University groups and small device makers want to grow gallium nitride, indium gallium nitride and aluminium gallium nitride on single wafers, but can't house a production reactor. They need a benchtop MOCVD deposition system that one trained person loads by hand and runs from a PC. Their sites don't allow stored ammonia; nitrogen is the only process gas on tap. Five metal-organic precursors, which ignite in air, are kept at their own temperatures by the site's circulators. They fall into three groups that must not meet before they reach the chamber. Operators change precursor vessels themselves. Nobody may be able to open the chamber while it is hot or live.

| Need | Target or limit |
|---|---|
| Wafer | one, 100 mm × 0.525 mm |
| Wafer carrier temperature | 600–700 °C in growth, 800 °C for short steps |
| Pressure | base 1 × 10⁻⁶ mbar or lower; growth 0.01–0.1 mbar |
| Loading opening | at least 120 mm |
| Precursor charge | 500 cc each |
| Precursor baths | −10 to 40 °C, up to 3 bar |
| Venting | only with the wafer carrier below 200 °C |
| Size, closed, without hoses and cords | 950 wide × 950 deep × 1,050 mm high |
| Dry mass | at most 230 kg |
| Mains | one 230 V, 16 A socket |
| Nitrogen | 1.4 bar, 1/4 in face seal |
| Compressed air | 6 bar, may sag to 5.5 |
| Cooling water | 15 °C, 2 l/min |
| Exhaust | KF25, to the site's dry pump and scrubber |
| Volume | 10 a year |
| Building cost | at most €90,000 |

# The design

**1. What the brief loads**

- Air presses on every closed opening. A door seal of 165 mm mean diameter carries π/4 × 165² × 0.101 = 2.2 kN. The lid with its source, on a 213 mm recess, carries π/4 × 213² × 0.101 = 3.6 kN.
- A 120 mm platen at 900 °C, my design point, radiates at most 0.0113 m² × 107 kW/m² = 1.2 kW from its top. I fit a 1,500 W heater and shield its sides and underside.
- Ten machines a year pay for little tooling. Most pieces are cut, turned, milled, bent or welded from stock; the source's alumina insulators are fired to order.

**2. Active nitrogen without ammonia**

Nitrogen molecules are too stable to react at 700 °C, so a 300 W, 13.56 MHz plasma splits them. A remote plasma tube above the lid would lose radicals on its walls and still need a spreader. I make the showerhead itself the electrode: 128 mm across, 51 mm above the platen, with 91 holes of 0.8 mm. An earthed can surrounds it at 3.5 mm, to keep the discharge off its sides.

Precursors enter below it through three separate rings, one per group, each with twelve 1 mm jets aimed at the wafer.

**3. Where everything stands**

The chamber stands on an open deck, so that source and lid lift off for cleaning once their lines are undone. Pump and gauges hang below. A tower on the right holds generator and electrics; a box behind holds gas panel and tuner.

- *Electrics under the chamber:* their plate is 511 mm high. Upright under the deck, it would lift the top of the machine to about 1,170 mm, over the limit.
- *Precursors on the rear:* depth becomes 762 + 159 + 41 = 962 mm, also over. On the left wall, at 120 mm pitch, they fit, and each slides out sideways.

The price is that the baths have no enclosure of their own. What leaks there burns in the open, so their shelf is aluminium, as acrylic would feed the fire, and an extracted steel cabinet must enclose baths and valve blocks; 950 − 825 = 125 mm of width is left for it.

**4. A chamber that opens by hand**

The chamber is 304L tube, 210 × 3 mm. As a plain long tube it would collapse at E/(4(1−ν²)) × (t/r)³ ≈ 13 bar; the door's neck stiffens the opening. The deck is 16 mm 304 plate.

Metal-sealed flanges would reach a lower pressure, but cost more, use up a gasket at each opening, and the door needs rubber anyway. A load lock would add a second chamber, valve and pump. The cost aim rules out both: I use ISO-K flanges with FKM rings and a hand-loaded door with a 146 mm bore.

The door's O-ring stands 1.1 mm proud of its dovetail. On a plain hinge the door would pinch one side first, so the hinge bore is a slot with 1.2 mm of float. A knob pulls the door up; then the atmosphere holds it.

**5. Heat at the wafer, not at the pump**

The platen is nickel alloy 625, which stands the heat and takes a thread and a gun-drilled well. The wafer lies in a 100.8 mm pocket. A molybdenum coil in boron nitride heats it from below. A twin thermocouple reaches to 21 mm from the centre, under the wafer; one couple regulates, the other trips an independent limit.

The pump port is 98 mm. A bright baffle stands 25 mm above it: the way in round its 114 mm rim is π × 114 × 25 = 8,950 mm², against the port's 7,540.

**6. Precursors that stay shut**

Each vessel is a 60.3 mm can of 316L in a 76.1 mm water jacket. At 3 bar the bath pushes the can up with π/4 × 65² × 0.3 = 1.0 kN; two M4 set screws in a groove hold it. Check valves on both lid joints keep it closed off the machine. For liquids that ignite in air a spring isn't enough: between lid and check valve, each joint also has a hand valve, which is shut before the nut is undone. It takes 60 mm of height, so the baths hang that much lower, 44 mm above the bench, and 44 − 15 = 29 mm when they are let down to slide out.

Two valves share one block at each vessel, so that a bypass can flush the line right up to the seat. Separate valves and a tee would leave longer dead ends.

All eighteen air-operated gas valves use one design of actuator. Its spring closes with 108 N. At 5.5 bar, air on 454 mm² gives 250 N, which opens it even on a sagging supply. Loss of air shuts all eighteen.

**7. The atmosphere as the door lock**

A vacuum switch enables heater, generator and process gas. They run only while air pressure holds the door. The vent valve's supply passes two contacts in series: platen under 150 °C and turbo under half speed. Both interlocks are wired and don't wait for the computer; I buy a readout whose alarm setting can be locked against changes from the PC, and lock it at 150 °C.

One gap stays: if a leak or a broken window lets air in over a hot platen, only the hand knob holds the door, and anyone can undo it. A latch lock that frees only under 150 °C isn't in the model yet, and must be added before release.

**8. Making it**

| Family | Process, and what it asks |
|---|---|
| Frame, S235 tube 25 × 2 | sawn, drilled, welded; oversize holes take up distortion |
| Panels, DC01, 2 mm | laser-cut, the fronts folded, powder-coated |
| Vacuum parts, mostly 304L | turned and milled; mostly welded on the vacuum side and electropolished |
| Gas parts, 316L | milled, sawn or bent; 2 mm weld sockets in the blocks |
| Source insulators, alumina | fired; sealing faces and sleeve ends ground |
| Brackets, claws, hinge, shelf, 6061 | milled, or laser-cut and then milled |

**9. Bought**

Turbo pump, gauges, flow controllers, RF generator, vacuum capacitors, steppers, heater coil, thermocouple, feedthroughs, pilots, switchgear, transformer, check valves, hand valves, face-seal fittings, seals and screws.

**10. Order of assembly**

1. Weld and coat the frame; wash and leak-test the vacuum weldments.
2. Fit pump, gauges, feedthroughs and vent valve to the deck; screw it down.
3. Fit baffle, posts and heater.
4. Clamp on the chamber, then hang the door. Lower the lid with its rings, then the source.
5. Fit electrics and gas panel.
6. Fit left panel, shelf and carrier lines, starting with the lines that later ones pass; then add the lines to the rings.
7. Slide in the baths and lift each 15 mm into its two nuts.
8. Fit the roof, then the plasma gas line and RF lead over it, then the other covers. Test leaks, heat, plasma and interlocks. Fill on site.

**11. Check against the brief**

| Target | Verdict |
|---|---|
| Wafer | met: pocket 100.8 mm |
| Temperature | designed for 900 °C; to be tested |
| Base and growth pressure | designed for 6.7 × 10⁻⁷ mbar base; both to be tested |
| Opening | met: 146 mm, though only 21 mm is free between platen and lowest ring |
| Charge | met: about 800 cc inside |
| Baths | 3 bar gives about 0.75 × 0.3 × 36.5² / 3² = 33 MPa in the jacket's flat bottom; pressure and temperature range to be tested |
| Venting | interlocked at 150 °C; to be tested |
| Size | about 825 × 838 × 940 mm as modelled, within the limit; to be checked with bath cabinet and guard |
| Mass | about 204 kg by my estimate, 14.5 of it the transformer; 230 − 204 = 26 kg is left for bath cabinet, guard and latch lock; to be weighed with them |
| Mains | met: 700 + 1,600 + about 530 W = 12.3 A |
| Nitrogen | face seal fitted; flow at 1.4 bar to be tested |
| Air | 250 N against 113 N of spring at full stroke; to be tested |
| Water | the electrode's 250 W warms 2 l/min by 2 K; flow to be tested |
| Exhaust | met: KF25 |
| Volume | stock sections and drill jigs suit ten a year, with no press tools or casting moulds; shop hours and lead times to be worked out |
| Cost | not costed; hand door, rubber seals and stock sections serve it; parts and hours to be priced against €90,000 before release |
| Three nitrides, run from a PC | board with USB fitted; control software and growth of each film not shown yet, both to be developed and tried |

Open points and trade-offs:

- The chamber wall is bare and uncooled. In a long run at 900 °C I estimate 195–255 °C at platen height. It burns on touch, so such steps must be short. At 700 °C the platen still radiates (973/1,173)⁴ = 47% as much, so ordinary growth needs protection too: a ventilated sheet guard round chamber and door, its own temperature and that of the door seal behind it to be worked out and tested. FKM lasts only to about 200 °C; if the seal gets hotter, the door flange needs cooling. Guard and bath cabinet must share the 30 mm or so between chamber and air hoses, or the hoses must move.
- The gas rings are uncooled too, collect deposit and need regular cleaning. Their temperature has to be calculated: if precursor breaks down inside them, they must be cooled or moved.
- The two folded fronts need their edges brushed by hand.

Protection from burning precursor and from the hot wall is missed: bath cabinet and chamber guard aren't in the model that follows. For the cabinet, doors, extraction flow and openings for lines and hoses have to be worked out; for the guard, how it swings with the door and clears latch, hinge and window. Both hold up the release, as does the missing latch lock.

design.py (build123d, millimetres) builds the pieces and their assembly, and ends with product, the parts list, where each made piece names the folder of its shop programs. Part 1 of 7:

FILE: design.py
"""Benchtop plasma-assisted MOCVD system for one 100 mm wafer.

x runs right from the cabinet's left wall, y back from its front, z up from the bench.
Panels, deck and shelf are built about the cabinet's corner, round pieces about their own z axis.
"""
from functools import partial
from itertools import cycle
from math import atan2, copysign, cos, degrees, radians, sin, sqrt, tan

from build123d import *


UP, DOWN, LEFT, RIGHT, FRONT, BACK = (0, 0, 1), (0, 0, -1), (-1, 0, 0), (1, 0, 0), (0, -1, 0), (0, 1, 0)
CUT = Mode.SUBTRACT
CLEAR, CLINCH_D, SUNK_HEAD, STUD_FOOT = {3: 3.4, 4: 4.5, 5: 5.5, 6: 6.6, 8: 9}, 5.4, 2.24, 1
EDGE_BREAK = 0.3  # on cut edges that a hand meets

# Cabinet
WIDTH, DEPTH, HEIGHT = 660, 762, 770
SHEET, FLOOR_T, FOOT_H = 2, 3, 10
BASE_W, TOWER_Y, BOX_Y = 356, 130, 508
DECK_Z, DECK_T = 336, 16
LIP_Z, SLOPE_Z, BROW = 27, 131, 30
SERVICE_Z = 210  # top of the fixed rear panel
TUBE, TUBE_WALL, TUBE_R, SILL = 25, 2, 3, 12  # frame sections
FLOOR_Z, UNDER_DECK, FRAME_TOP = FOOT_H + FLOOR_T, DECK_Z - DECK_T, HEIGHT - 2 * SHEET
INSET = SHEET + TUBE / 2
X_LEFT, X_BASE, X_TOWER, X_RIGHT = INSET, BASE_W - INSET, BASE_W + INSET, WIDTH - INSET
Y_FRONT, Y_TOWER, Y_BOX, Y_REAR = INSET, TOWER_Y + INSET, BOX_Y + INSET, DEPTH - INSET
Z_LOW, Z_DECK, Z_TOP, Z_FRONT_RAIL = FLOOR_Z + TUBE / 2, UNDER_DECK - TUBE / 2, FRAME_TOP - TUBE / 2, 296
POST_HOLES = (140, 254, 374, 494, 614, 716)
RAIL_HOLE, SILL_L, SILL_HOLE = 60, 298, 127
FRAME_CLEAR = {4: 5.5, 6: 7.5}  # holes that take up the welded frame's tolerance
DECK_BOLTS = (-215, 0, 215)
LIFTING_POSTS, LIFTING_PLUG, EYE_BOLT = ((X_TOWER, Y_TOWER), (X_LEFT, Y_BOX), (X_RIGHT, Y_REAR)), (TUBE - 2 * TUBE_WALL - 0.3, 20), 10  # round the centre of mass
SLOPE = degrees(atan2(SLOPE_Z - LIP_Z, TOWER_Y))

# Controls
RF_AT, RF_FACE, RF_CASE = (510, 658), (202, 134), (210, 140, 340)
RF_DIAL, RF_OUT, RF_SCREWS = (-20, -18), (-60, 30), [(x, y) for x in (-80, 80) for y in (50, 300)]
TRAY_Z = RF_AT[1] - RF_CASE[1] / 2
READOUT_X, PRESET_X, CONTROL_Z = 443, 578, (519, 440)
NEEDLE_AT = (91, 193)
KNOBS = {"Small knob": (11, 16, 19), "Needle knob": (28, 34, 39)}  # from the panel to set screw, shaft's end and inlay
STOP_X, STOP_UP = 597, 124  # across, and up the slope
RESET_AT, RESET_L = (200, 250), 38  # on the right panel

# Chamber
CX, CY = 178, 209
CHAMBER_D, CHAMBER_WALL, CHAMBER_H = 210, 3, 380
ISO200, ISO160, ISO100 = (240, 213), (180, 153), (130, 102)  # ISO-K: outside, recess
ISO_T, ISO_RECESS, WEB, SOCKET = 12, 4.5, 3.9, 4
CLAW_GROOVE, CLAW_TOOTH, RIM_GROOVE, RIM_GROOVE_Z = (15, 5), 2, 2, (4.5, 7.5)  # diameters under the outside; depths
CHAMBER_Z = DECK_Z + WEB
LID_Z = CHAMBER_Z + CHAMBER_H + WEB
SOURCE_Z = LID_Z + ISO_T + WEB
LID_BORE, LID_SPIGOT = 146, 6
CLAW_W, CLAW_H, CLAW_BOLT, WALL_BOLT = 20, 25, 11, 6  # the bolts, from the flange's rim
BASE_CLAWS, LID_CLAWS, FOUR_CLAWS = range(0, 360, 60), (30, 90, 150, 188, 268, 328), range(45, 360, 90)
PUMP_CLAWS = [90 + side * a for a in range(135, 35, -33) for side in (-1, 1)]  # eight hold 900 N m if the rotor seizes
OUTER_RING = 6.8, 3.5  # room for the squeezed O-ring, and the ring's own width

# Door: sizes about the door's axis
DOOR_Z, DOOR_Y, DOOR_D, DOOR_T, DOOR_FLAT = 530, 57, 204, 22, 98
NECK_D, NECK_BORE, DOOR_FLANGE_T, DOOR_SEAL = 150, 146, 20, (160, 5.3)
WINDOW_D, WINDOW_T, SIGHT, WINDOW_FLANGE, WINDOW_BOLTS = 48, 6, 35, (70, 16), 58.7
CUSHION_T, CUSHION_ROOM = 1.5, 1.25
HINGE_X, HINGE_AHEAD, HINGE_R, HINGE_H, LEAF_H, EAR_X, TONGUE_H = -114, 7, 10, 98, 68, -89, 48
HINGE_STOP = 13  # from the pin to the face on which the leaf stops
LATCH_X, LATCH_BEHIND, FORK_T = 114, 11, 20
LEAF_SCREWS, BLOCK_SCREWS, FORK_SCREWS, CLEVIS_SCREWS = (16, 17), (20, -13), (11, 11), (20, -11)  # up, ahead of the seal

# Ports in the deck, about the chamber's axis
PUMP_DY, PUMP_PORT, PUMP_H, FORELINE_DROP, PUMP_SPOUT = 28, 98, 195, 150, 90
FEEDTHROUGHS, GAUGE_PORTS, VENT_PORT = ((-26, -62), (26, -62)), ((-76, -40), (76, -40)), (0, -93)
PIPE_D, PIPE_WALL, KF_L, GAUGE_DROP, GAUGE_REACH, GAUGE_SPLAY = 25, 1.5, 20, 100, 130, 8
FORE_VALVE_L, EXHAUST_OUT, VACUUM_SWITCH, GAUGES = 100, 35, (32, 62), {"Process gauge": (58, 100), "Wide-range gauge": (62, 105)}
BAFFLE_D, BAFFLE_GAP, BAFFLE_LEG, BAFFLE_STRIP, BAFFLE_SCREWS = 114, 25, 66, 16, ((-78, -36), (78, -36))  # about the pump's axis

# Platen
PLATEN_Z, PLATEN_D, PLATEN_T, POCKET_D, WAFER_D = 510, 120, 8, 100.8, 100
HEATER_D, HEATER_T, COVER_T, HEATER_PLAY, RETAINER_T, BOSS_D = 111, 10, 2, 0.2, 6, 14
SHIELD_T, SPACER_H, SPIDER_T, LEG_R, POST_R = 0.5, 7, 3, 36, 76
COIL_D, COIL_IN, COIL_PITCH, COIL_TURNS = 3, 14, 7, 5
PROBE_ANGLE, PROBE_D, PROBE_R, PROBE_BEND, PROBE_TAIL, PROBE_GAP, LUG_R, LUG_T = -45, 1.5, 72, 5, 45, 1, 58, 1
HEATER_Z = PLATEN_Z - PLATEN_T - HEATER_PLAY - COVER_T - HEATER_T
SPIDER_Z = HEATER_Z - RETAINER_T - 3 * SPACER_H - 2 * SHIELD_T - SPIDER_T
TAIL_D, TAIL_L, PIN_R, PIN_TOP, ROD_D, ROD_BEND, ROD_RISE = 2.4, 60, 6, 36, 4, 8, 28
TAILS, THIRDS = [(COIL_IN, 0), (COIL_IN + COIL_TURNS * COIL_PITCH, 0)], (30, 150, 270)

# Plasma source and gas rings, about the chamber's axis
GAP, SHOWER_T, ELECTRODE_D, ELECTRODE_T, INSULATOR_T, SOURCE_FLOOR_T = 51, 3, 128, 20, 10, 14
CAN_D, CAN_BORE, CAN_SEAT, CAN_SPIGOT, CHANNEL_R = 140, 134, 135, 133, 56
FOIL_D, FOIL_T, FOIL_VENT = ELECTRODE_D - 2, 0.5, (12, 3)
SHOWER_Z = PLATEN_Z + GAP
INSULATOR_Z = SHOWER_Z + SHOWER_T + ELECTRODE_T
SOURCE_FLOOR_Z = INSULATOR_Z + INSULATOR_T + 2 * FOIL_T
STEM_AT, GAS_AT, WATER_ANGLES, WATER_TOP = (22, -24), (-26, 30), (195, 220), 921
UPRIGHT_X, UPRIGHT_Y, UPRIGHT_T, UPRIGHT_TOP, UPRIGHT_SCREWS = (-40, 20), 10, 4, 910, ((-28, -5), (14.5, -5))
RING_R, RING_STRAIGHT, RING_Z = 61, 10, (554, 544, 534)
FEED_R, RING_FEED_R, FEED_ANGLES = 102, 94, (212, 196, 178)

# Gas lines: tube, micro weld fittings and 1/4 metal-gasket face seals
LINE_D, LINE_WALL, LINE_BORE, LINE_BEND, LEG = 6, 0.8, 4.6, 13, 10.5
LINE_SOCKET, LINE_SEAT = LINE_D + 0.1, 2  # a weld end stands so deep in a block
MALE_L, GLAND_L = 32, 26  # from the seal to the weld end
HEADER_Z, HEADER_STEP, PLASMA_Z = 834, 12, 810

# Bubblers
BUBBLERS, BUBBLER_X, BUBBLER_Y0, BUBBLER_PITCH = 5, -80, 100, 120
BUBBLER_Y = [BUBBLER_Y0 + k * BUBBLER_PITCH for k in range(BUBBLERS)]
JACKET_D, VESSEL_NECK, VESSEL_D, VESSEL_WALL, BOTTOM_T = 76.1, 65, 60.3, 1.6, 3
JACKET_Z, HEAD_Z, HEAD, BATH_PORTS = 44, 349, (84, 90, 19), (56, 337)
VESSEL_Z, FERRULE_D, FERRULE_H, GASKET_T, CAP_T = 65, 77.4, 16.5, 1.5, 6
FERRULE_Z = HEAD_Z + HEAD[2]
CAP_TOP = FERRULE_Z + FERRULE_H + GASKET_T + CAP_T
DIP_DX, OUTLET_DX, FILL_AT, FILL_D, FILL_JOG, FILL_TOP = -23, 14, (-6, -18), 10, 46, 472
HAND_L = 60  # hand valve, between lid and check valve
SHELF_X, SHELF_Y, SHELF_Z, SHELF_T, SHELF_SLOT = -88, (20, 660), 270, 25, JACKET_D + 0.7
SHELF_BAR_T, SHELF_SCREWS = 6, [(y, SHELF_Z + SHELF_T / 2) for y in (40, 160, 280, 400, 500, 640)]  # clear of the deck's bolts
STRAP_Z, STRAP_EAR, STRAP_W, STRAP_T, STRAP_WRAP, STRAP_DRAW = 286, 49, 10, 1.5, 65, 1.5

# Air valves: depths along the actuator's axis, from the body's face
BLOCK_H, BLOCK_T, BLOCK_BACK, BLOCK_NOSE, BLOCK_BEVEL = 62, 28, 13, 27, 20
DIP_Z, OUTLET_Z = CAP_TOP + HAND_L + MALE_L, CAP_TOP - LINE_SEAT + HAND_L + MALE_L
BLOCK_Z = OUTLET_Z + GLAND_L + BLOCK_H / 2 - LINE_SEAT
RISER_Z = BLOCK_Z + BLOCK_H / 2 - LINE_SEAT + MALE_L
LIP, SEAT, WELL, SWAGE_LIP, DIAPHRAGM_T, STROKE = -7, -6.8, -8.5, (7.8, -7.1), 0.3, 0.6  # the diaphragm follows half the stroke, and the rest takes up tolerances
BONNET_D, BONNET_H, PISTON_D, STEM_D, CAP_H, CAP_BOSS = 31, 30, 26, 7, 41, 12
BONNET_THREAD, CAP_THREAD, FINE, POCKET_TAPPED, CAP_TAPPED = 22, 28, 1, 5.4, 7
WELL_D, SEAT_D, SEAT_FLOOR, PORT_D, SIDE_PORT_D, SIDE_PORT_AT, WAY_D = 17, 7, -10, 4, 3.5, (6.2, 0), 4.5
BODY_L, BODY_W, BODY_AXIS, STICK_H, BODY_HOLES = 34, 34, -15, 15.7, ((15, 13), (-15, -13))  # the length lies between its sockets' floors
LASHING_DX, AIR_ELBOW_D, AIR_ELBOW_L, AIR_ELBOW_DZ, TIE_W, TIE_T, TIE_MOUNT_H = 81.8, 5, 15, 8.5, 2.5, 1, 5
LAST_BLOCK_TURN = 52  # the rearmost block turns away from the rear box
BYPASS_SEAL_X, BYPASS_BEHIND, BYPASS_Z = BLOCK_NOSE - LINE_SEAT + MALE_L, 36, DIP_Z + GLAND_L + LEG  # it runs behind the block
BRACKET_T, BRACKET_Y, BRACKET_STEM, BRACKET_FOOT, BRACKET_ARM, BRACKET_PITCH = 12, 68, 28, (72, 15), 44, 52  # the vent valve's
BRACKET_X = CX + VENT_PORT[0] - STICK_H - BRACKET_T / 2
BRACKET_BOLTS = [(BRACKET_X, BRACKET_Y + side * BRACKET_PITCH / 2) for side in (-1, 1)]

# Gas panel and tuner
PANEL_Y, PANEL_T, PANEL_W, PANEL_Z = Y_BOX + TUBE / 2, 3, 424, (350, 736)
GAS_Y = PANEL_Y + PANEL_T + STICK_H
STICK_X, STAGGER, CARRIER_PITCH, STICK_PITCH, JOG_L, STUB_L, MFC_L = -37.5, 14, 29, 35, 42, 24, 124  # the sticks fan out, so that a spanner goes between their nuts
CARRIER_Z = [BYPASS_Z + CARRIER_PITCH * k for k in reversed(range(BUBBLERS))]
STICK_Z = [CARRIER_Z[2] + STICK_PITCH * (3 - k) for k in range(BUBBLERS + 1)]  # plasma gas on top, then the carriers
VALVE_X = STICK_X + MALE_L + JOG_L + BODY_L / 2
MFC_X = VALVE_X + BODY_L / 2 + GLAND_L + MFC_L / 2
MFC_HOLES, MFC_AXIS, MFC_H, MFC_BUS = ((34.5, 9), (-34.5, -9)), STICK_H - PANEL_T, 96, 30
MFC_PLATE, MFC_EAR, MFC_PLATE_HOLES = (104, STICK_PITCH - 2), (39, 6), ((46, 16.5), (-46, -16.5))  # ear: its root, and how far it is set aside
MANIFOLD, MANIFOLD_Z, GALLERY_D, FILTER = 16, (498, 694), 8, (19, 60)
MANIFOLD_X, PLASMA_JOG = MFC_X + MFC_L / 2 + GLAND_L - LINE_SEAT + MANIFOLD / 2, 33
LOOM_PORT, WATER_PORTS, WALL_WINDOW, SIDE_PORTS = (328, 535), [(280, 562), (304, 562)], (520, 576, 255, 353), [(712, BLOCK_Z + side * 12) for side in (-1, 1)]
EXHAUST_AT = (96, 570)
PILOT_AT, PILOT_SCREWS, PILOT_X, PILOT_OUTLETS, PILOT_INLET, PILOT_SOCKET = (135, 410), 168, range(-48, 49, 12), (-20, -8), (-66, 13), 67
TUNER_X, TUNER_Z, TUNER = 342, 590, (160, 140, 160)
TUNER_Y = PANEL_Y + PANEL_T
CAPS, PADDER_AT, TUNER_SPACERS, TUNER_DECK_H = ((-46, 100), (46, 100)), (0, 102), ((-68, 40), (68, 40), (0, 124)), 40
TUNER_SCREWS, COIL_POSTS, RF_COIL = [(x, z) for x in (-52, 52) for z in (32, 130)], ((-30, 60), (30, 60)), (20, 9, 5, 5)  # radius, pitch, turns, wire
TERMINAL_TOP, POST_D, POST_TAPPED, LEAD_DEEP, LEAD_SCREW = 790, 14, 11, 11, 5
RETURN_W, RETURN_X, RETURN_Y, RETURN_Z = 60, (CX - 18, CX + 18), 474, 362  # the RF return strap and its screws

# Service panel (x, z) and electrics
INLET_Z, SERVICE_UNIONS = 120, [(60, 70), (100, 70), (236, 55), (276, 55)]  # vent gas, air, water in and out
ISOLATOR_AT, MAINS_AT, USB_AT, FAN_AT, FAN_HOLES = (560, 140), (560, 70), (460, 140), (510, 420), 105
PLATE_X, PLATE_Z, RAIL_Y, RAIL_L, RAIL_Z, TERMINALS_AT = X_TOWER + TUBE / 2, (44, 555), 290, 230, (142, 319), (490, 190)
DUCT_W, DUCT_H, DUCT_WALL, DUCT_L, DUCT_Y, DUCT_Z, SLOT_W, SLOT_PITCH = 30, 80, 1.5, 220, 300, (62, 222, 406), 7, 12.5
EARTH_AT, FLOOR_EARTHS, SERVICE_EARTH, DECK_EARTH, PLATE_GROMMET = (490, 58), [(410, 610), (600, 270)], (408, 70), (300, 490), (172, 222)
BOARD_AT, BOARD, BOARD_T, BOARD_R, BOARD_HOLE = (390, 490), (160, 100), 1.6, 2, 3.2
TRANSFORMER_AT, TRANSFORMER_FEET, FLOW_SWITCH_AT = (510, 600), (124, 132), (276, 650)
SPLASH_X, SPLASH_Y, SPLASH_Z, SPLASH_SCREWS, DRAINS = (215, 313, 333), (570, 757), 86, ((326, 655), (326, 715)), [(262, y) for y in (590, 706, 722)]


# ---------------------------------------------------------------- features

def on(point, way=UP, x=None):
    """A place at that point, with its z along way."""
    return Location(Plane(origin=point, z_dir=way, x_dir=x or (BACK if abs(Vector(way).X) > 0.9 else RIGHT)))


def polar(radius, angle):
    return radius * cos(radians(angle)), radius * sin(radians(angle))


def grid(a, b, at=(0, 0)):
    """The corners of a rectangle."""
    return [(at[0] + i * a / 2, at[1] + j * b / 2) for i in (-1, 1) for j in (-1, 1)]


def turn(profile, mode=Mode.ADD, at=Location()):
    """Revolves (radius, z) points about z."""
    with BuildSketch(Plane(at * Plane.XZ.location)) as section:
        with BuildLine():
            Polyline(profile, close=True)
        make_face()
    revolve(section.sketch, Axis.Z.located(at), mode=mode)


def prism(outline, start, end, mode=Mode.ADD, plane=Plane.XY, radius=0):
    """Extrudes an outline between two heights over a plane."""
    with BuildSketch(plane.offset(start)) as section:
        with BuildLine():
            Polyline(outline, close=True)
        make_face()
        if radius:
            fillet(section.vertices(), radius)
    extrude(section.sketch, end - start, dir=plane.z_dir, mode=mode)


def block(x0, x1, y0, y1, z0, z1, mode=Mode.ADD, radius=0, plane=Plane.XY):
    prism([(x0, y0), (x1, y0), (x1, y1), (x0, y1)], z0, z1, mode, plane, radius)


def rod(d, start, end, points=((0, 0),), plane=Plane.XY, mode=Mode.ADD):
    with BuildSketch(plane.offset(start)) as section:
        with Locations(*points):
            Circle(d / 2)
    extrude(section.sketch, end - start, mode=mode)


def drill(d, start, end, points=((0, 0),), plane=Plane.XY):
    rod(d, start, end, points, plane, CUT)


def slots(length, width, start, end, points, plane=Plane.XY, angle=0):
    with BuildSketch(plane.offset(start)) as section:
        with Locations(*points):
            SlotOverall(length, width, rotation=angle)
    extrude(section.sketch, end - start, mode=CUT)


def hexagon(flats, start, end, mode=Mode.ADD, plane=Plane.XY):
    prism([polar(flats / sqrt(3), a) for a in range(0, 360, 60)], start, end, mode, plane)


def groove(inner, outer, z0, z1, at=(0, 0)):
    turn([(inner / 2, z0), (outer / 2, z0), (outer / 2, z1), (inner / 2, z1)], CUT, Pos(*at))


def fold(middle, thickness, start, end, plane, radius=None):
    """Bent sheet from the corners of its middle line; the inside radius is one thickness unless given."""
    at = plane.offset((start + end) / 2)
    with BuildLine(at) as path:
        FilletPolyline(middle, radius=(radius or thickness) + thickness / 2)
    first, second = (at.from_local_coords(p) for p in middle[:2])
    with BuildSketch(Plane(first, at.z_dir, second - first)) as section:
        Rectangle(abs(end - start), thickness)
    sweep(section.sketch, path.wire())


# Sketch planes whose heights are +y (sketch in z, x) and +x (sketch in y, z)
ALONG_Y, ALONG_X = Plane.ZX, Plane.YZ


def weld_socket(d):
    """Takes unmachined tube that is half a per cent over size."""
    return round(1.005 * d + 0.1, 1)


def zx(points):
    return [(z, x) for x, z in points]


def turned(profile):
    with BuildPart() as piece:
        turn(profile)
    return piece.part


def sleeve(outside, bore, length, start=0):
    with BuildPart() as piece:
        rod(outside, start, start + length)
        if bore:
            drill(bore, start, start + length)
    return piece.part


def bent_tube(corners, d=LINE_D, wall=LINE_WALL, radius=LINE_BEND):
    with BuildPart() as piece:
        with BuildLine() as path:
            FilletPolyline(corners, radius=radius)
        with BuildSketch(Plane(corners[0], z_dir=Vector(corners[1]) - Vector(corners[0]))):
            Circle(d / 2)
            if wall:
                Circle(d / 2 - wall, mode=CUT)
        sweep(path=path.wire())
    return piece.part


# ---------------------------------------------------------------- standard parts

def make_cap_screw(d, length, vent=0):
    """ISO 4762."""
    head, key = {3: (5.5, 2.5), 4: (7, 3), 5: (8.5, 4), 6: (10, 5), 8: (13, 6)}[d]
    with BuildPart() as piece:
        turn([(0, -length), (0.4 * d, -length), (d / 2, 0.1 * d - length), (d / 2, 0), (head / 2, 0), (head / 2, 0.9 * d), (0.45 * head, d), (0, d)])
        hexagon(key, 0.45 * d, d, CUT)
        if vent:
            drill(vent, -length, d)
    return piece.part


def make_hexagon_screw(d, length, flats):
    """ISO 4017."""
    with BuildPart() as piece:
        turn([(0, -length), (0.4 * d, -length), (d / 2, 0.1 * d - length), (d / 2, 0), (0, 0)])
        hexagon(flats, 0, 0.7 * d)
    return piece.part


def make_button_screw(d, length):
    """ISO 7380."""
    with BuildPart() as piece:
        turn([(0, -length), (d / 2, -length), (d / 2, 0), (0.95 * d, 0), (0.95 * d, 0.08 * d), (0.8 * d, 0.28 * d), (0.39 * d, 0.55 * d), (0, 0.55 * d)])
        hexagon(0.625 * d, 0.22 * d, d, CUT)
    return piece.part


def make_sunk_screw(d, length):
    """ISO 10642."""
    with BuildPart() as piece:
        turn([(0, -length), (d / 2, -length), (d / 2, -0.62 * d), (SUNK_HEAD * d / 2, 0), (0, 0)])
        hexagon(0.625 * d, -0.44 * d, 0, CUT)
    return piece.part


def countersink(d, places):
    for place in places:
        turn([(0, 0), (SUNK_HEAD * d / 2, 0), (0, -SUNK_HEAD * d / 2)], CUT, place)


def make_set_screw(d, length):
    """ISO 4026."""
    with BuildPart() as piece:
        turn([(0, -length), (0.38 * d, -length), (d / 2, 0.12 * d - length), (d / 2, 0), (0, 0)])
        hexagon(d / 2, -0.5 * d, 0, CUT)
    return piece.part


def make_nut(d, flats, height):
    with BuildPart() as piece:
        hexagon(flats, 0, height)
        drill(d, 0, height)
    return piece.part


def make_clinch_nut():
    """M4."""
    return turned([(2, -0.9), (CLINCH_D / 2, -0.9), (CLINCH_D / 2, 0), (3.95, 0), (3.95, 2), (2, 2)])


def make_weld_stud():
    """ISO 13918 PT, M5 x 10."""
    return turned([(0, 0), (3.25, 0), (3.25, STUD_FOOT), (2.5, STUD_FOOT), (2.5, 9.5), (2, 10), (0, 10)])


def make_wing_nut():
    """DIN 315, M6."""
    with BuildPart() as piece:
        turn([(0, 0), (6, 0), (4.8, 7.8), (0, 7.8)])
        for side in (-1, 1):
            prism([(side * x, z) for x, z in ((4, 2.8), (5.5, 2.8), (15, 11), (15, 13.8), (10.2, 15.6), (4, 7.8))], -1.2, 1.2, plane=Plane.XZ)
        drill(6, 0, 8)
    return piece.part


def make_dowel(d, length):
    """ISO 2338."""
    return turned([(0, 0), (0.4 * d, 0), (d / 2, 0.1 * d), (d / 2, length - 0.1 * d), (0.4 * d, length), (0, length)])


def make_o_ring(bore, cord):
    with BuildPart() as piece:
        Torus((bore + cord) / 2, cord / 2)
    return piece.part


def make_rubber_foot():
    return turned([(0, -FOOT_H), (10, -FOOT_H), (12, 0), (3, 0), (3, 10), (0, 10)])


def make_roof_grommet():
    """Takes the site's extraction hose for the gas box."""
    with BuildPart() as piece:
        turn([(0, -5), (22, -5), (24, -SHEET), (22, -SHEET), (22, 0), (27, 0), (27, 7), (24, 10), (19, 10), (19, -3), (0, -3)])
        drill(9, -5, 0, [(0, 0)] + [polar(12, a) for a in range(0, 360, 60)])  # finger guard
    return piece.part


def make_centring_ring(lip, wall, seat, screen=False):
    """ISO-K or KF centring ring; the O-ring lies round its web. The pump's has a splinter screen."""
    r, half = lip / 2, WEB / 2
    with BuildPart() as piece:
        turn([(r - wall, -half - 2), (r, -half - 2), (r, -half), (seat / 2 + 0.7, -half), (seat / 2, -0.6), (seat / 2, 0.6), (seat / 2 + 0.7, half), (r, half), (r, half + 2), (r - wall, half + 2)])
        if screen:
            rod(lip - wall, -0.25, 0.25)
            drill(8, -1, 1, [(0, 0)] + [polar(10 * n, 60 * k / n) for n in range(1, 5) for k in range(6 * n)])  # mesh
    return piece.part


def make_outer_ring(seat):
    """Backs an ISO-K O-ring from outside, and is the flanges' metal stop"""
    return sleeve(seat + 2 * sum(OUTER_RING), seat + 2 * OUTER_RING[0], WEB, -WEB / 2)


def kf_flange(at=Location(), length=KF_L):
    """KF25 flange: face on z = 0, neck toward -z."""
    neck = PIPE_D / 2
    turn([(neck - PIPE_WALL, -length), (neck, -length), (neck, -3 - (20 - neck) * tan(radians(15))), (20, -3), (20, 0), (13.1, 0), (13.1, -2.5), (neck - PIPE_WALL, -2.5)], at=at)


def make_clamp_half(flange_d, rim, angle):
    """Half of a hinged vee clamp: knuckle at +x, bolt lug at -x."""
    r, slope = flange_d / 2, tan(radians(angle))
    with BuildPart() as piece:
        turn([(0, -8), (r + 5.5, -8), (r + 7, -6.5), (r + 7, 6.5), (r + 5.5, 8), (0, 8)])
        block(-r - 28, 0, -9, 0, -8, 8, radius=2)
        block(-r - 30, r + 30, -1, r + 30, -8, 8, CUT)
        drill(12.4, -8, 0, [(r + 8, 0)])
        rod(12, 0, 8, [(r + 8, 0)])
        turn([(0, -8), (r - 4.2, -8), (r - 4.2, -rim / 2 - 4.2 * slope), (r + 2, 2 * slope - rim / 2), (r + 2, rim / 2 - 2 * slope), (r - 4.2, rim / 2 + 4.2 * slope), (r - 4.2, 8), (0, 8)], CUT)
        drill(4, 0, 8, [(r + 8, 0)])
        drill(CLEAR[6], -9, 0, [(0, -r - 20)], ALONG_Y)
    return piece.part


def male_nose(length, at=Location()):
    """Bead and 9/16-18 thread of a 1/4 face seal; the bead's tip is on z = 0."""
    turn([(0, -length), (7.145, -length), (7.145, -4.8), (6.1, -4.8), (6.1, -0.4), (4.5, -0.4), (4.1, 0), (3.75, 0), (3.35, -0.4), (0, -0.4)], at=at)


def make_face_seal_male():
    """1/4 face seal male body with a weld end."""
    with BuildPart() as piece:
        male_nose(15.7)
        rod(LINE_D, -MALE_L, -15.7)
        hexagon(15.9, -21, -15.7)
        drill(LINE_BORE, -MALE_L, 0)
    return piece.part


def make_face_seal_gland():
    """1/4 face seal gland; it begins one gasket above z = 0."""
    return turned([(2.3, 1.1), (3.35, 1.1), (3.75, 0.7), (4.1, 0.7), (4.5, 1.1), (5.7, 1.1), (5.7, 3.5), (6.325, 3.5), (6.325, 5.5), (4.45, 5.5), (4.45, 16), (LINE_D / 2, 17), (LINE_D / 2, GLAND_L), (2.3, GLAND_L)])


def make_face_seal_nut(flats=19.05, thread=14.29, mouth=-12, floor=5.5, back=8.6, bore=9.1):
    """Female nut, with a leak-test hole in two flats."""
    with BuildPart() as piece:
        hexagon(flats, mouth, back)
        turn([(0, mouth), (flats / 2, mouth), (0.6 * flats, mouth + 1.2), (0.6 * flats, back - 1.2), (flats / 2, back), (0, back)], Mode.INTERSECT)
        drill(thread, mouth, floor)
        drill(bore, floor, back)
        drill(2, -flats, flats, [(2, 0)], ALONG_Y)
    return piece.part


def make_check_valve():
    """All-welded check valve, 1/4 face seal male by weld end. Two of them, with two hand valves, shut a bubbler that is off the machine. The inlet's keeps the liquid from
    running back. The outlet's holds the head space at 1 bar whatever the flow, so that the dose follows the flow controller: 2 to 35 sccm
    of carrier take 9 to 155 micromol a minute from trimethylgallium at 0 C (0.09 bar)"""
    with BuildPart() as piece:
        male_nose(15.7)
        hexagon(19, -22, -15.7)
        turn([(0, -MALE_L), (LINE_D / 2, -MALE_L), (LINE_D / 2, -25), (8, -23), (8, -22), (0, -22)])
        drill(LINE_BORE, -MALE_L, 0)  # poppet and wafer spring are left out
    return piece.part


def make_hand_valve():
    """Diaphragm valve with 6 mm weld ends, in one piece with its handle and drawn open; z = 0 is its lower end."""
    middle = HAND_L / 2
    with BuildPart() as piece:
        rod(LINE_D, 0, HAND_L)
        block(-12, 12, -10, 14, middle - 13, middle + 13, radius=2)
        rod(14, 10, 27, [(middle, 0)], ALONG_Y)
        rod(26, 26, 38, [(middle, 0)], ALONG_Y)
        drill(LINE_BORE, 0, HAND_L)
    return piece.part


def make_fill_gland():
    """1/2 face seal gland for 10 mm tube, from its weld end."""
    return turned([(3.85, 0), (FILL_D / 2, 0), (FILL_D / 2, 2), (6.35, 3), (6.35, 20), (7.6, 21), (7.6, 26), (9.4, 26), (9.4, 30.6), (7.8, 30.6), (7.4, 31), (7.1, 31), (6.7, 30.6), (5.1, 30.6), (5.1, 8), (3.85, 6)])


def make_fill_plug():
    """1/2 face seal plug, 7/8-14."""
    with BuildPart() as piece:
        turn([(0, 0.4), (6.7, 0.4), (7.1, 0), (7.4, 0), (7.8, 0.4), (9.7, 0.4), (9.7, 4.8), (11.115, 4.8), (11.115, 16), (0, 16)])
        hexagon(23.8, 16, 23)
    return piece.part


def make_weld_fitting(*ways):
    """Micro weld elbow, tee or cross: a cube with a stub each way."""
    with BuildPart() as piece:
        Box(8, 8, 8)
        for way in ways:
            rod(LINE_D, 0, LEG, plane=Plane(on((0, 0, 0), way)))
        for way in ways:
            drill(LINE_BORE, -1.5, LEG, plane=Plane(on((0, 0, 0), way)))
    return piece.part


def make_gas_bulkhead():
    """1/4 face seal bulkhead body with a weld end; z = 0 is the panel's inner face."""
    with BuildPart() as piece:
        male_nose(30, Pos(0, 0, 30))
        rod(LINE_D, -20, 0)
        hexagon(19.05, -6, 0)
        drill(LINE_BORE, -20, 30)
    return piece.part


def make_tube_fitting():
    """6 mm compression connector with its nut, from its weld end."""
    with BuildPart() as piece:
        turn([(0, 0), (LINE_D / 2, 0), (LINE_D / 2, 13), (5.5, 14), (5.5, 42), (0, 42)])
        hexagon(12.7, 18, 23)
        hexagon(14.3, 28, 39)
        drill(LINE_BORE, 0, 42)
        drill(LINE_D, 27, 42)
    return piece.part


def make_air_fitting():
    """M5 push-in connector for 4 mm tube."""
    with BuildPart() as piece:
        turn([(0, -4), (2.5, -4), (2.5, 0), (4, 0), (4, 13), (0, 13)])
        hexagon(9, 0, 7)
        drill(2.5, -4, 13)
        drill(4, 5, 13)
    return piece.part


def make_air_elbow():
    with BuildPart() as piece:
        rod(AIR_ELBOW_D, -3, AIR_ELBOW_L)
        rod(AIR_ELBOW_D, 0, AIR_ELBOW_L, plane=ALONG_X)
        drill(2, -1.2, AIR_ELBOW_L)
        drill(1.8, 0, AIR_ELBOW_L, plane=ALONG_X)
    return piece.part


def make_cable_tie():
    """A square lashing: twice round the bypass's gland, which lies along x, and twice round the two upright elbows behind it."""
    stub, elbow = LINE_D / 2, AIR_ELBOW_D / 2
    with BuildPart() as piece:
        for plane, r, spread, apart in ((ALONG_X, stub, 0, 2 * elbow), (Plane((0, stub + elbow, 0), FRONT, UP), elbow, elbow, stub)):
            for side in (-1, 1):
                with BuildSketch(plane.offset(side * apart)):
                    for radius, mode in ((r + TIE_T, Mode.ADD), (r, CUT)):
                        if spread:
                            SlotCenterToCenter(2 * spread, 2 * radius, 90, mode=mode)
                        else:
                            Circle(radius, mode=mode)
                        Rectangle(r + TIE_W / 2, 2 * (radius + spread), align=(Align.MIN, Align.CENTER), mode=mode)
                extrude(amount=side * TIE_W)
        block(-2 * elbow - TIE_W, 2 - 2 * elbow, -stub - 4.5, -stub - 0.5, -2.3, 2.3, radius=0.8)
    return piece.part


def make_tie_mount():
    """Self-adhesive; the cable lies along x"""
    with BuildPart() as piece:
        block(-9, 9, -9, 9, 0, 1.5, radius=1.5)
        block(-5, 5, -3, 3, 0, TIE_MOUNT_H)
        block(-2.5, 2.5, -3, 3, 1.5, 3.5, CUT)
    return piece.part


def make_hose_union():
    """M12 x 1 push-in bulkhead union; z = 0 is the wall's outer face."""
    with BuildPart() as piece:
        rod(12, -20, 9)
        hexagon(15, 0, 4)
        drill(4, -20, 9)
    return piece.part


def make_hose_grommet(bore, hole):
    r = hole / 2
    return turned([(bore / 2, -SHEET - 2), (r, -SHEET - 2), (r + 1, -SHEET), (r, -SHEET), (r, 0), (r + 2, 0), (r + 2, 2), (bore / 2, 2)])


# ---------------------------------------------------------------- cabinet

def frame_tube(length, holes=(), bolts=()):
    """Square tube along z about its middle, tapped M4 through both ways at holes, drilled for M6 at bolts"""
    half = TUBE / 2
    with BuildPart() as piece:
        block(-half, half, -half, half, -length / 2, length / 2, radius=TUBE_R)
        block(TUBE_WALL - half, half - TUBE_WALL, TUBE_WALL - half, half - TUBE_WALL, -length / 2, length / 2, CUT, radius=TUBE_R - TUBE_WALL)
        if holes:
            drill(4, -half, half, [(0, z) for z in holes], ALONG_X)
            drill(4, -half, half, [(z, 0) for z in holes], ALONG_Y)
        if bolts:
            drill(FRAME_CLEAR[6], -half, 0, [(z, 0) for z in bolts], ALONG_Y)
            drill(12, 0, half, [(z, 0) for z in bolts], ALONG_Y)  # lets the head through
    return piece.part


def rail_holes(a, b):
    """Where a rail between the posts at a and b is tapped."""
    return a + RAIL_HOLE, b - RAIL_HOLE


def make_post(top):
    return frame_tube(top - FLOOR_Z, [z - (top + FLOOR_Z) / 2 for z in POST_HOLES if z < top])


def make_rail(a, b, bolts=()):
    return frame_tube(b - a - TUBE, [h - (a + b) / 2 for h in rail_holes(a, b)], bolts)


def make_front_rail():
    return frame_tube(X_BASE - X_LEFT - TUBE, (-SILL_HOLE, SILL_HOLE))


def make_sill():
    with BuildPart() as piece:
        Box(SILL_L, SILL, SILL)
        drill(4, -SILL, SILL, [(0, -SILL_HOLE), (0, SILL_HOLE)], ALONG_Y)
    return piece.part


def make_lifting_plug():
    """Welded into a post's top; an eye bolt screws into it through the roof"""
    half, high = LIFTING_PLUG[0] / 2, LIFTING_PLUG[1]
    with BuildPart() as piece:
        block(-half, half, -half, half, -high, 0, radius=2)
        drill(EYE_BOLT, -high, 0)
    return piece.part


def make_shelf_bar(a, b):
    """Between the posts at a and b; takes the pull of the shelf's screws off the left panel"""
    with BuildPart() as piece:
        block(SHEET, SHEET + SHELF_BAR_T, a + TUBE / 2, b - TUBE / 2, SHELF_Z, UNDER_DECK - TUBE)
        drill(FRAME_CLEAR[6], SHEET, SHEET + SHELF_BAR_T, [at for at in SHELF_SCREWS if a < at[0] < b], ALONG_X)
    return piece.part


SILL_X, SILL_Z = (BASE_W / 2, (BASE_W + WIDTH) / 2), FLOOR_Z + SILL / 2
FEET = [(X_LEFT, Y_FRONT), (X_BASE, Y_FRONT), (X_RIGHT, Y_TOWER), (X_TOWER, Y_BOX), (X_LEFT, Y_REAR), (X_RIGHT, Y_REAR)]
BASE_SCREWS = [(SILL_X[0] + s * SILL_HOLE, z) for s in (-1, 1) for z in (SILL_Z, Z_FRONT_RAIL)]
TOWER_SCREWS = [(x, z) for x in (X_TOWER, X_RIGHT) for z in POST_HOLES] + [(SILL_X[1] + s * SILL_HOLE, SILL_Z) for s in (-1, 1)]
LEFT_SCREWS = [(y, z) for y in rail_holes(Y_FRONT, Y_BOX) for z in (Z_LOW, Z_DECK)] + [(y, z) for y in (Y_BOX, Y_REAR) for z in (*POST_HOLES[:4:2], POST_HOLES[-1])]
RIGHT_SCREWS = [(y, z) for y in (Y_TOWER, Y_REAR) for z in (*POST_HOLES[:4:2], POST_HOLES[-1])] + [(y, Z_LOW) for y in rail_holes(Y_TOWER, Y_REAR)]
REAR_SCREWS = [(x, z) for x in (X_LEFT, X_RIGHT) for z in POST_HOLES[1::2]]
SERVICE_SCREWS = [(x, POST_HOLES[0]) for x in (X_LEFT, X_RIGHT)] + [(x, Z_LOW) for x in rail_holes(X_LEFT, X_RIGHT)]
ROOF_SCREWS = [(x, Y_REAR) for x in rail_holes(X_LEFT, X_RIGHT)] + [(x, Y_BOX) for x in rail_holes(X_LEFT, X_TOWER)] + [(x, Y_TOWER + RAIL_HOLE) for x in (X_TOWER, X_RIGHT)]
DECK_SCREWS = [(x, (Y_FRONT + Y_BOX) / 2 + y) for x in (X_LEFT, X_BASE) for y in DECK_BOLTS]
FORELINE_Z = UNDER_DECK - WEB - FORELINE_DROP
FORELINE_SCREWS = grid(50, 50, (CX, FORELINE_Z))
TERMINAL_AT = (TUNER_X + COIL_POSTS[0][0], TUNER_Y + COIL_POSTS[0][1])
PLASMA_X = CX + GAS_AT[0]


def make_floor_plate():
    with BuildPart() as piece:
        block(SHEET, WIDTH - SHEET, SHEET, DEPTH - SHEET, FOOT_H, FLOOR_Z, radius=3)
        drill(6, FOOT_H, FLOOR_Z, FEET)
        drill(5, FOOT_H, FLOOR_Z, grid(*TRANSFORMER_FEET, TRANSFORMER_AT) + FLOOR_EARTHS)
        drill(4, FOOT_H, FLOOR_Z, [(FLOW_SWITCH_AT[0] + s * 22, FLOW_SWITCH_AT[1]) for s in (-1, 1)] + list(SPLASH_SCREWS))
        slots(120, 8, FOOT_H, FLOOR_Z, [(x, 200 + 20 * k) for x in SILL_X for k in range(8)])  # air inlets
        slots(80, 8, FOOT_H, FLOOR_Z, DRAINS)  # under the splash guard
    return piece.part


def make_inner_wall():
    """Front of the rear box and left side of the tower."""
    with BuildPart() as piece:
        fold([(SHEET, BOX_Y + SHEET / 2), (BASE_W + SHEET / 2, BOX_Y + SHEET / 2), (BASE_W + SHEET / 2, TOWER_Y + SHEET)], SHEET, UNDER_DECK, FRAME_TOP, Plane.XY)
        drill(20, BOX_Y, BOX_Y + SHEET, zx([LOOM_PORT]), ALONG_Y)
        drill(10, BOX_Y, BOX_Y + SHEET, zx(WATER_PORTS), ALONG_Y)
        drill(7, BOX_Y, BOX_Y + SHEET, [(636, 156)], ALONG_Y)
    return piece.part


def make_base_front():
    with BuildPart() as piece:
        fold([(0, SHEET / 2), (BASE_W - SHEET / 2, SHEET / 2), (BASE_W - SHEET / 2, TOWER_Y + SHEET)], SHEET, FOOT_H, UNDER_DECK, Plane.XY)
        block(BASE_W - 2 * SHEET, BASE_W, 0, TOWER_Y + SHEET, FOOT_H, FLOOR_Z + 0.5, CUT)
        drill(FRAME_CLEAR[4], 0, SHEET, zx(BASE_SCREWS), ALONG_Y)
        drill(10.5, 0, SHEET, zx([NEEDLE_AT]), ALONG_Y)
    return piece.part


STOP_PLACE = Pos(STOP_X, 0, LIP_Z) * Rot(SLOPE, 0, 0) * Pos(0, STOP_UP, 0)


def make_tower_front():
    """Lip, sloped foot, control panel and brow in one sheet."""
    half = SHEET / 2
    drop = half * tan(radians(90 - SLOPE) / 2)
    (x, z), (w, h), face = RF_AT, RF_FACE, (TOWER_Y, TOWER_Y + SHEET)
    with BuildPart() as piece:
        fold([(half, FOOT_H), (half, LIP_Z - drop), (TOWER_Y + half, SLOPE_Z - drop), (TOWER_Y + half, HEIGHT - half), (TOWER_Y + BROW, HEIGHT - half)], SHEET, BASE_W, WIDTH, ALONG_X)
        drill(FRAME_CLEAR[4], 0, face[1], zx(TOWER_SCREWS), ALONG_Y)
        block(z - h / 2, z + h / 2, x - w / 2, x + w / 2, *face, CUT, 6, ALONG_Y)
        for height in CONTROL_Z:
            block(height - 11.1, height + 11.1, READOUT_X - 22.5, READOUT_X + 22.5, *face, CUT, plane=ALONG_Y)  # 1/32 DIN cut-out
            drill(10.5, *face, [(height, PRESET_X)], ALONG_Y)
        drill(22.5, -SHEET, 0, plane=Plane(STOP_PLACE))
        drill(EYE_BOLT + 1, HEIGHT - SHEET, HEIGHT, LIFTING_POSTS[:1])
    return piece.part


def make_left_panel():
    with BuildPart() as piece:
        prism([(SHEET, FOOT_H), (DEPTH, FOOT_H), (DEPTH, FRAME_TOP), (BOX_Y, FRAME_TOP), (BOX_Y, UNDER_DECK), (SHEET, UNDER_DECK)], 0, SHEET, plane=ALONG_X)
        drill(FRAME_CLEAR[4], 0, SHEET, LEFT_SCREWS, ALONG_X)
        drill(FRAME_CLEAR[6], 0, SHEET, SHELF_SCREWS, ALONG_X)
        drill(12.5, 0, SHEET, SIDE_PORTS, ALONG_X)
        block(GAS_Y - 15, GAS_Y + 15, CARRIER_Z[-1] - 20, CARRIER_Z[0] + 20, 0, SHEET, CUT, 2, ALONG_X)
    return piece.part


def make_right_panel():
    drop = SHEET * tan(radians(90 - SLOPE) / 2) + 0.5
    with BuildPart() as piece:
        prism([(SHEET, FOOT_H), (DEPTH, FOOT_H), (DEPTH, FRAME_TOP), (TOWER_Y + SHEET, FRAME_TOP), (TOWER_Y + SHEET, SLOPE_Z - drop), (SHEET, LIP_Z - drop)], WIDTH - SHEET, WIDTH, plane=ALONG_X)
        drill(FRAME_CLEAR[4], WIDTH - SHEET, WIDTH, RIGHT_SCREWS, ALONG_X)
        drill(22.5, WIDTH - SHEET, WIDTH, [RESET_AT], ALONG_X)
        slots(70, 5, WIDTH - SHEET, WIDTH, [(y, TRAY_Z + 25 + 12 * k) for y in (240, 325, 410) for k in range(8)], ALONG_X)  # generator's air
    return piece.part


def make_roof():
    front = TOWER_Y + 2 * SHEET + 1
    with BuildPart() as piece:
        prism([(BASE_W, front), (WIDTH, front), (WIDTH, DEPTH), (0, DEPTH), (0, BOX_Y), (BASE_W, BOX_Y)], FRAME_TOP, FRAME_TOP + SHEET, radius=2)
        drill(FRAME_CLEAR[4], FRAME_TOP, HEIGHT, ROOF_SCREWS)
        drill(24, FRAME_TOP, HEIGHT, [(PLASMA_X, GAS_Y)])
        drill(31, FRAME_TOP, HEIGHT, [TERMINAL_AT])
        drill(44, FRAME_TOP, HEIGHT, [EXHAUST_AT])
        drill(EYE_BOLT + 2, FRAME_TOP, HEIGHT, LIFTING_POSTS)
    return piece.part


def make_rear_panel():
    """With the fan's grille and the gas box's vents"""
    face = (DEPTH - SHEET, DEPTH)
    with BuildPart() as piece:
        block(SERVICE_Z + 0.5, FRAME_TOP, SHEET, WIDTH - SHEET, *face, plane=ALONG_Y)
        drill(FRAME_CLEAR[4], *face, zx(REAR_SCREWS), ALONG_Y)
        drill(CLEAR[4], *face, zx(grid(FAN_HOLES, FAN_HOLES, FAN_AT)), ALONG_Y)
        for rise in range(-48, 49, 8):
            slots(round(2 * sqrt(57 ** 2 - rise ** 2)), 5, *face, [(FAN_AT[1] + rise, FAN_AT[0])], ALONG_Y, 90)
        slots(70, 5, *face, [(660 + 12 * k, x) for x in (100, 185, 270) for k in range(5)], ALONG_Y, 90)
    return piece.part


def make_service_panel():
    """Foreline, nitrogen, vent gas, air, water, mains and USB"""
    face = (DEPTH - SHEET, DEPTH)
    with BuildPart() as piece:
        block(FOOT_H, SERVICE_Z, SHEET, WIDTH - SHEET, *face, plane=ALONG_Y)
        for d, points in ((FRAME_CLEAR[4], SERVICE_SCREWS), (CLEAR[4], FORELINE_SCREWS), (42, [(CX, FORELINE_Z)]), (15, [(MANIFOLD_X, INLET_Z)]), (12.5, SERVICE_UNIONS), (22.5, [ISOLATOR_AT, USB_AT]), (16.5, [MAINS_AT]), (5, [SERVICE_EARTH])):
            drill(d, *face, zx(points), ALONG_Y)
    return piece.part


def make_generator_tray():
    with BuildPart() as piece:
        block(RF_AT[0] - 110, RF_AT[0] + 110, Y_TOWER, Y_BOX, TRAY_Z - SHEET, TRAY_Z, radius=3)
        block(RF_AT[0] - 65, RF_AT[0] + 65, Y_TOWER + 55, Y_BOX - 55, TRAY_Z - SHEET, TRAY_Z, CUT, 10)  # air for the generator's underside
        drill(CLEAR[4], TRAY_Z - SHEET, TRAY_Z, [(RF_AT[0] + x, TOWER_Y + SHEET + y) for x, y in RF_SCREWS])
    return piece.part


def make_splash_guard():
    """Wall and roof between the cabinet's four water joints and the mains; what leaks runs out through the floor"""
    (eaves, wall, toe), foot = SPLASH_X, FLOOR_Z + SHEET / 2
    with BuildPart() as piece:
        fold([(foot, toe), (foot, wall), (SPLASH_Z, wall), (SPLASH_Z, eaves)], SHEET, *SPLASH_Y, ALONG_Y)
        block(eaves, toe, Y_REAR - TUBE / 2 - 1, DEPTH, FLOOR_Z, FLOOR_Z + TUBE + 1, CUT)
        drill(CLEAR[4], FLOOR_Z, FLOOR_Z + SHEET, SPLASH_SCREWS)
    return piece.part


def round_chamber(points):
    return [(CX + x, CY + y) for x, y in points]


def claw_holes(size, angles, bolt=WALL_BOLT):
    return [polar(size[0] / 2 + bolt, a) for a in angles]


SEAT_GROOVE, BASEPLATE_HOLE = (ISO200[1] - 11, ISO200[1]), 26  # the groove takes the centring ring's lip
DECK_TAPPED = {  # by side: thread, depth, places
    1: [(8, 13.5, round_chamber(claw_holes(ISO200, BASE_CLAWS, CLAW_BOLT))), (6, 12, round_chamber(polar(POST_R, a) for a in THIRDS)),
        (4, 10, round_chamber((x, y + PUMP_DY) for x, y in BAFFLE_SCREWS))],
    -1: [(8, 13.5, round_chamber((x, y + PUMP_DY) for x, y in claw_holes(ISO100, PUMP_CLAWS))), (6, 13, DECK_SCREWS + BRACKET_BOLTS), (5, 12, [DECK_EARTH] + [(x, RETURN_Y) for x in RETURN_X])]}

def make_deck():
    """The chamber's floor: ISO-K200 seat above, whose M8 holes take eye bolts to lift it; ISO-K100 seat, baseplate holes and weld sockets below"""
    pump = [(CX, CY + PUMP_DY)]
    with BuildPart() as piece:
        block(0, BASE_W, 0, BOX_Y, UNDER_DECK, DECK_Z, radius=3)
        chamfer(piece.edges().group_by(Axis.Z)[-1], 0.5)
        groove(*SEAT_GROOVE, DECK_Z - ISO_RECESS, DECK_Z, (CX, CY))
        for side, face in ((1, DECK_Z), (-1, UNDER_DECK)):
            for d, deep, places in DECK_TAPPED[side]:
                drill(d, face, face - side * deep, places)
        drill(PUMP_PORT, UNDER_DECK, DECK_Z, pump)
        drill(ISO100[1], UNDER_DECK, UNDER_DECK + ISO_RECESS, pump)
        drill(BASEPLATE_HOLE, UNDER_DECK, DECK_Z, round_chamber(FEEDTHROUGHS))
        drill(PIPE_D - 2 * PIPE_WALL, UNDER_DECK, DECK_Z, round_chamber(GAUGE_PORTS))
        drill(weld_socket(PIPE_D), UNDER_DECK, UNDER_DECK + SOCKET, round_chamber(GAUGE_PORTS))
        drill(LINE_BORE, UNDER_DECK, DECK_Z, round_chamber([VENT_PORT]))
        drill(LINE_SOCKET, UNDER_DECK, UNDER_DECK + LINE_SEAT, round_chamber([VENT_PORT]))
    return piece.part


# ---------------------------------------------------------------- chamber and door

def iso_flange(size):
    """ISO-K blank: face on z = 0, claw groove in its back, retaining-ring groove round its rim, and the edges of all three broken."""
    d = size[0]
    rod(d, 0, ISO_T)
    groove(d - CLAW_GROOVE[0], d - CLAW_GROOVE[1], ISO_T - CLAW_TOOTH, ISO_T)
    groove(d - RIM_GROOVE, d, *RIM_GROOVE_Z)
    rims = edges().filter_by(GeomType.CIRCLE)
    chamfer(rims.group_by(SortBy.RADIUS)[-1] + rims.group_by(Axis.Z)[-1].sort_by(SortBy.RADIUS)[:2], EDGE_BREAK)


def make_chamber_flange():
    """ISO-K200."""
    with BuildPart() as piece:
        iso_flange(ISO200)
        drill(CHAMBER_D - 2 * CHAMBER_WALL, 0, ISO_T)
        drill(ISO200[1], 0, ISO_RECESS)
        drill(weld_socket(CHAMBER_D), ISO_T - SOCKET, ISO_T)
    return piece.part


def make_chamber_tube():
    with BuildPart() as piece:
        rod(CHAMBER_D, ISO_T - SOCKET, CHAMBER_H - ISO_T + SOCKET)
        drill(CHAMBER_D - 2 * CHAMBER_WALL, 0, CHAMBER_H)
        drill(NECK_BORE, -CHAMBER_D, 0, [(DOOR_Z - CHAMBER_Z, 0)], ALONG_Y)
    return piece.part


# The door's pieces share one origin: the middle of the seal, with z toward the viewer and y up.
DOOR_PLACE = on((CX, DOOR_Y, DOOR_Z), FRONT)


DOOR_SEAL_R, DOVETAIL, DOVETAIL_ENTRY = sum(DOOR_SEAL) / 2, (7, 4.2, 76), 8  # floor, depth, flank angle
WINDOW_GROOVE, WINDOW_GROOVE_DEEP, WINDOW_TAPPED, FLAT_TAPPED = (37.4, 45), 2.3, 15, 12


def pair(screws):
    return [(-screws[0], screws[1]), screws]


def door_blank(z0, z1, bore, hinge_screws, latch_screws):
    """A chamfered ring with a tapped flat on each side."""
    turn([(bore / 2, z0), (DOOR_D / 2 - 1, z0), (DOOR_D / 2, z0 + 1), (DOOR_D / 2, z1 - 1), (DOOR_D / 2 - 1, z1), (bore / 2, z1)])
    for side, screws in ((-1, hinge_screws), (1, latch_screws)):
        block(side * DOOR_FLAT, side * DOOR_D, -DOOR_D, DOOR_D, z0, z1, CUT)
        drill(5, side * DOOR_FLAT, side * (DOOR_FLAT - FLAT_TAPPED), pair(screws), ALONG_X)


def make_door_neck():
    with BuildPart() as piece:
        rod(NECK_D, DOOR_Y - CY + 60, SOCKET - DOOR_FLANGE_T)
        drill(NECK_BORE, DOOR_Y - CY, 0)
        drill(CHAMBER_D, -NECK_D, NECK_D, [(DOOR_Y - CY, 0)], ALONG_Y)
    return piece.part


def make_door_flange():
    """The dovetail keeps the O-ring in; its cutter's entry also vents it."""
    r, (floor, deep, angle) = DOOR_SEAL_R, DOVETAIL
    mouth = floor - 2 * deep / tan(radians(angle))
    with BuildPart() as piece:
        door_blank(-DOOR_FLANGE_T, 0, NECK_BORE, BLOCK_SCREWS, CLEVIS_SCREWS)
        drill(weld_socket(NECK_D), -DOOR_FLANGE_T, SOCKET - DOOR_FLANGE_T)
        turn([(r - mouth / 2, 0), (r + mouth / 2, 0), (r + floor / 2, -deep), (r - floor / 2, -deep)], CUT)
        drill(DOVETAIL_ENTRY, -deep, 0, [(0, r)])
    return piece.part


WINDOW_HOLES = [polar(WINDOW_BOLTS / 2, a) for a in range(30, 360, 60)]


def make_door():
    with BuildPart() as piece:
        door_blank(0, DOOR_T, SIGHT, LEAF_SCREWS, FORK_SCREWS)
        groove(*WINDOW_GROOVE, DOOR_T - WINDOW_GROOVE_DEEP, DOOR_T)
        drill(6, DOOR_T - WINDOW_TAPPED, DOOR_T, WINDOW_HOLES)
        for side in (-1, 1):
            block(-DOOR_D, EAR_X, side * TONGUE_H / 2, side * DOOR_D, 0, DOOR_T, CUT, 4.5)
    return piece.part


def make_window():
    return sleeve(WINDOW_D, 0, WINDOW_T)


def make_window_cushion():
    return sleeve(WINDOW_D, SIGHT + 1, CUSHION_T)


def make_window_flange():
    """Bolt circle of a CF40 flange."""
    d, t = WINDOW_FLANGE
    with BuildPart() as piece:
        turn([(WINDOW_D / 2 + 0.2, 0), (d / 2 - EDGE_BREAK, 0), (d / 2, EDGE_BREAK), (d / 2, t - 1), (d / 2 - 1, t), (23 + EDGE_BREAK, t), (23, t - EDGE_BREAK), (23, t - 3),
              (SIGHT / 2 + EDGE_BREAK, t - 4), (SIGHT / 2, t - 4 - EDGE_BREAK), (SIGHT / 2, WINDOW_T + CUSHION_ROOM), (WINDOW_D / 2 + 0.2, WINDOW_T + CUSHION_ROOM)])
        drill(CLEAR[6], 0, t, WINDOW_HOLES)
    return piece.part


HINGE_PIN, HINGE_OUT, HINGE_BACK, KNUCKLES = [(HINGE_AHEAD, HINGE_X)], HINGE_X - HINGE_R, -27, (-LEAF_H / 2 - 1, LEAF_H / 2 + 1.2)  # 0.2 end play
PIN_FIT, LEAF_BORE, LEAF_FLOAT, LEAF_FRONT = 7.98, 8.1, 1.2, DOOR_T + 3
BLOCK_SEAT, LEAF_SEAT, LATCH_SEAT, HEAD_ROOM = -DOOR_FLAT - 17, -DOOR_FLAT - 4, DOOR_FLAT + 8, 9  # under the screws' heads
TONGUE_SIDE = [(-DOOR_FLAT, TONGUE_H / 2 + 0.2), (EAR_X - 4, TONGUE_H / 2 + 0.2), (EAR_X, TONGUE_H / 2 + 4.2)]
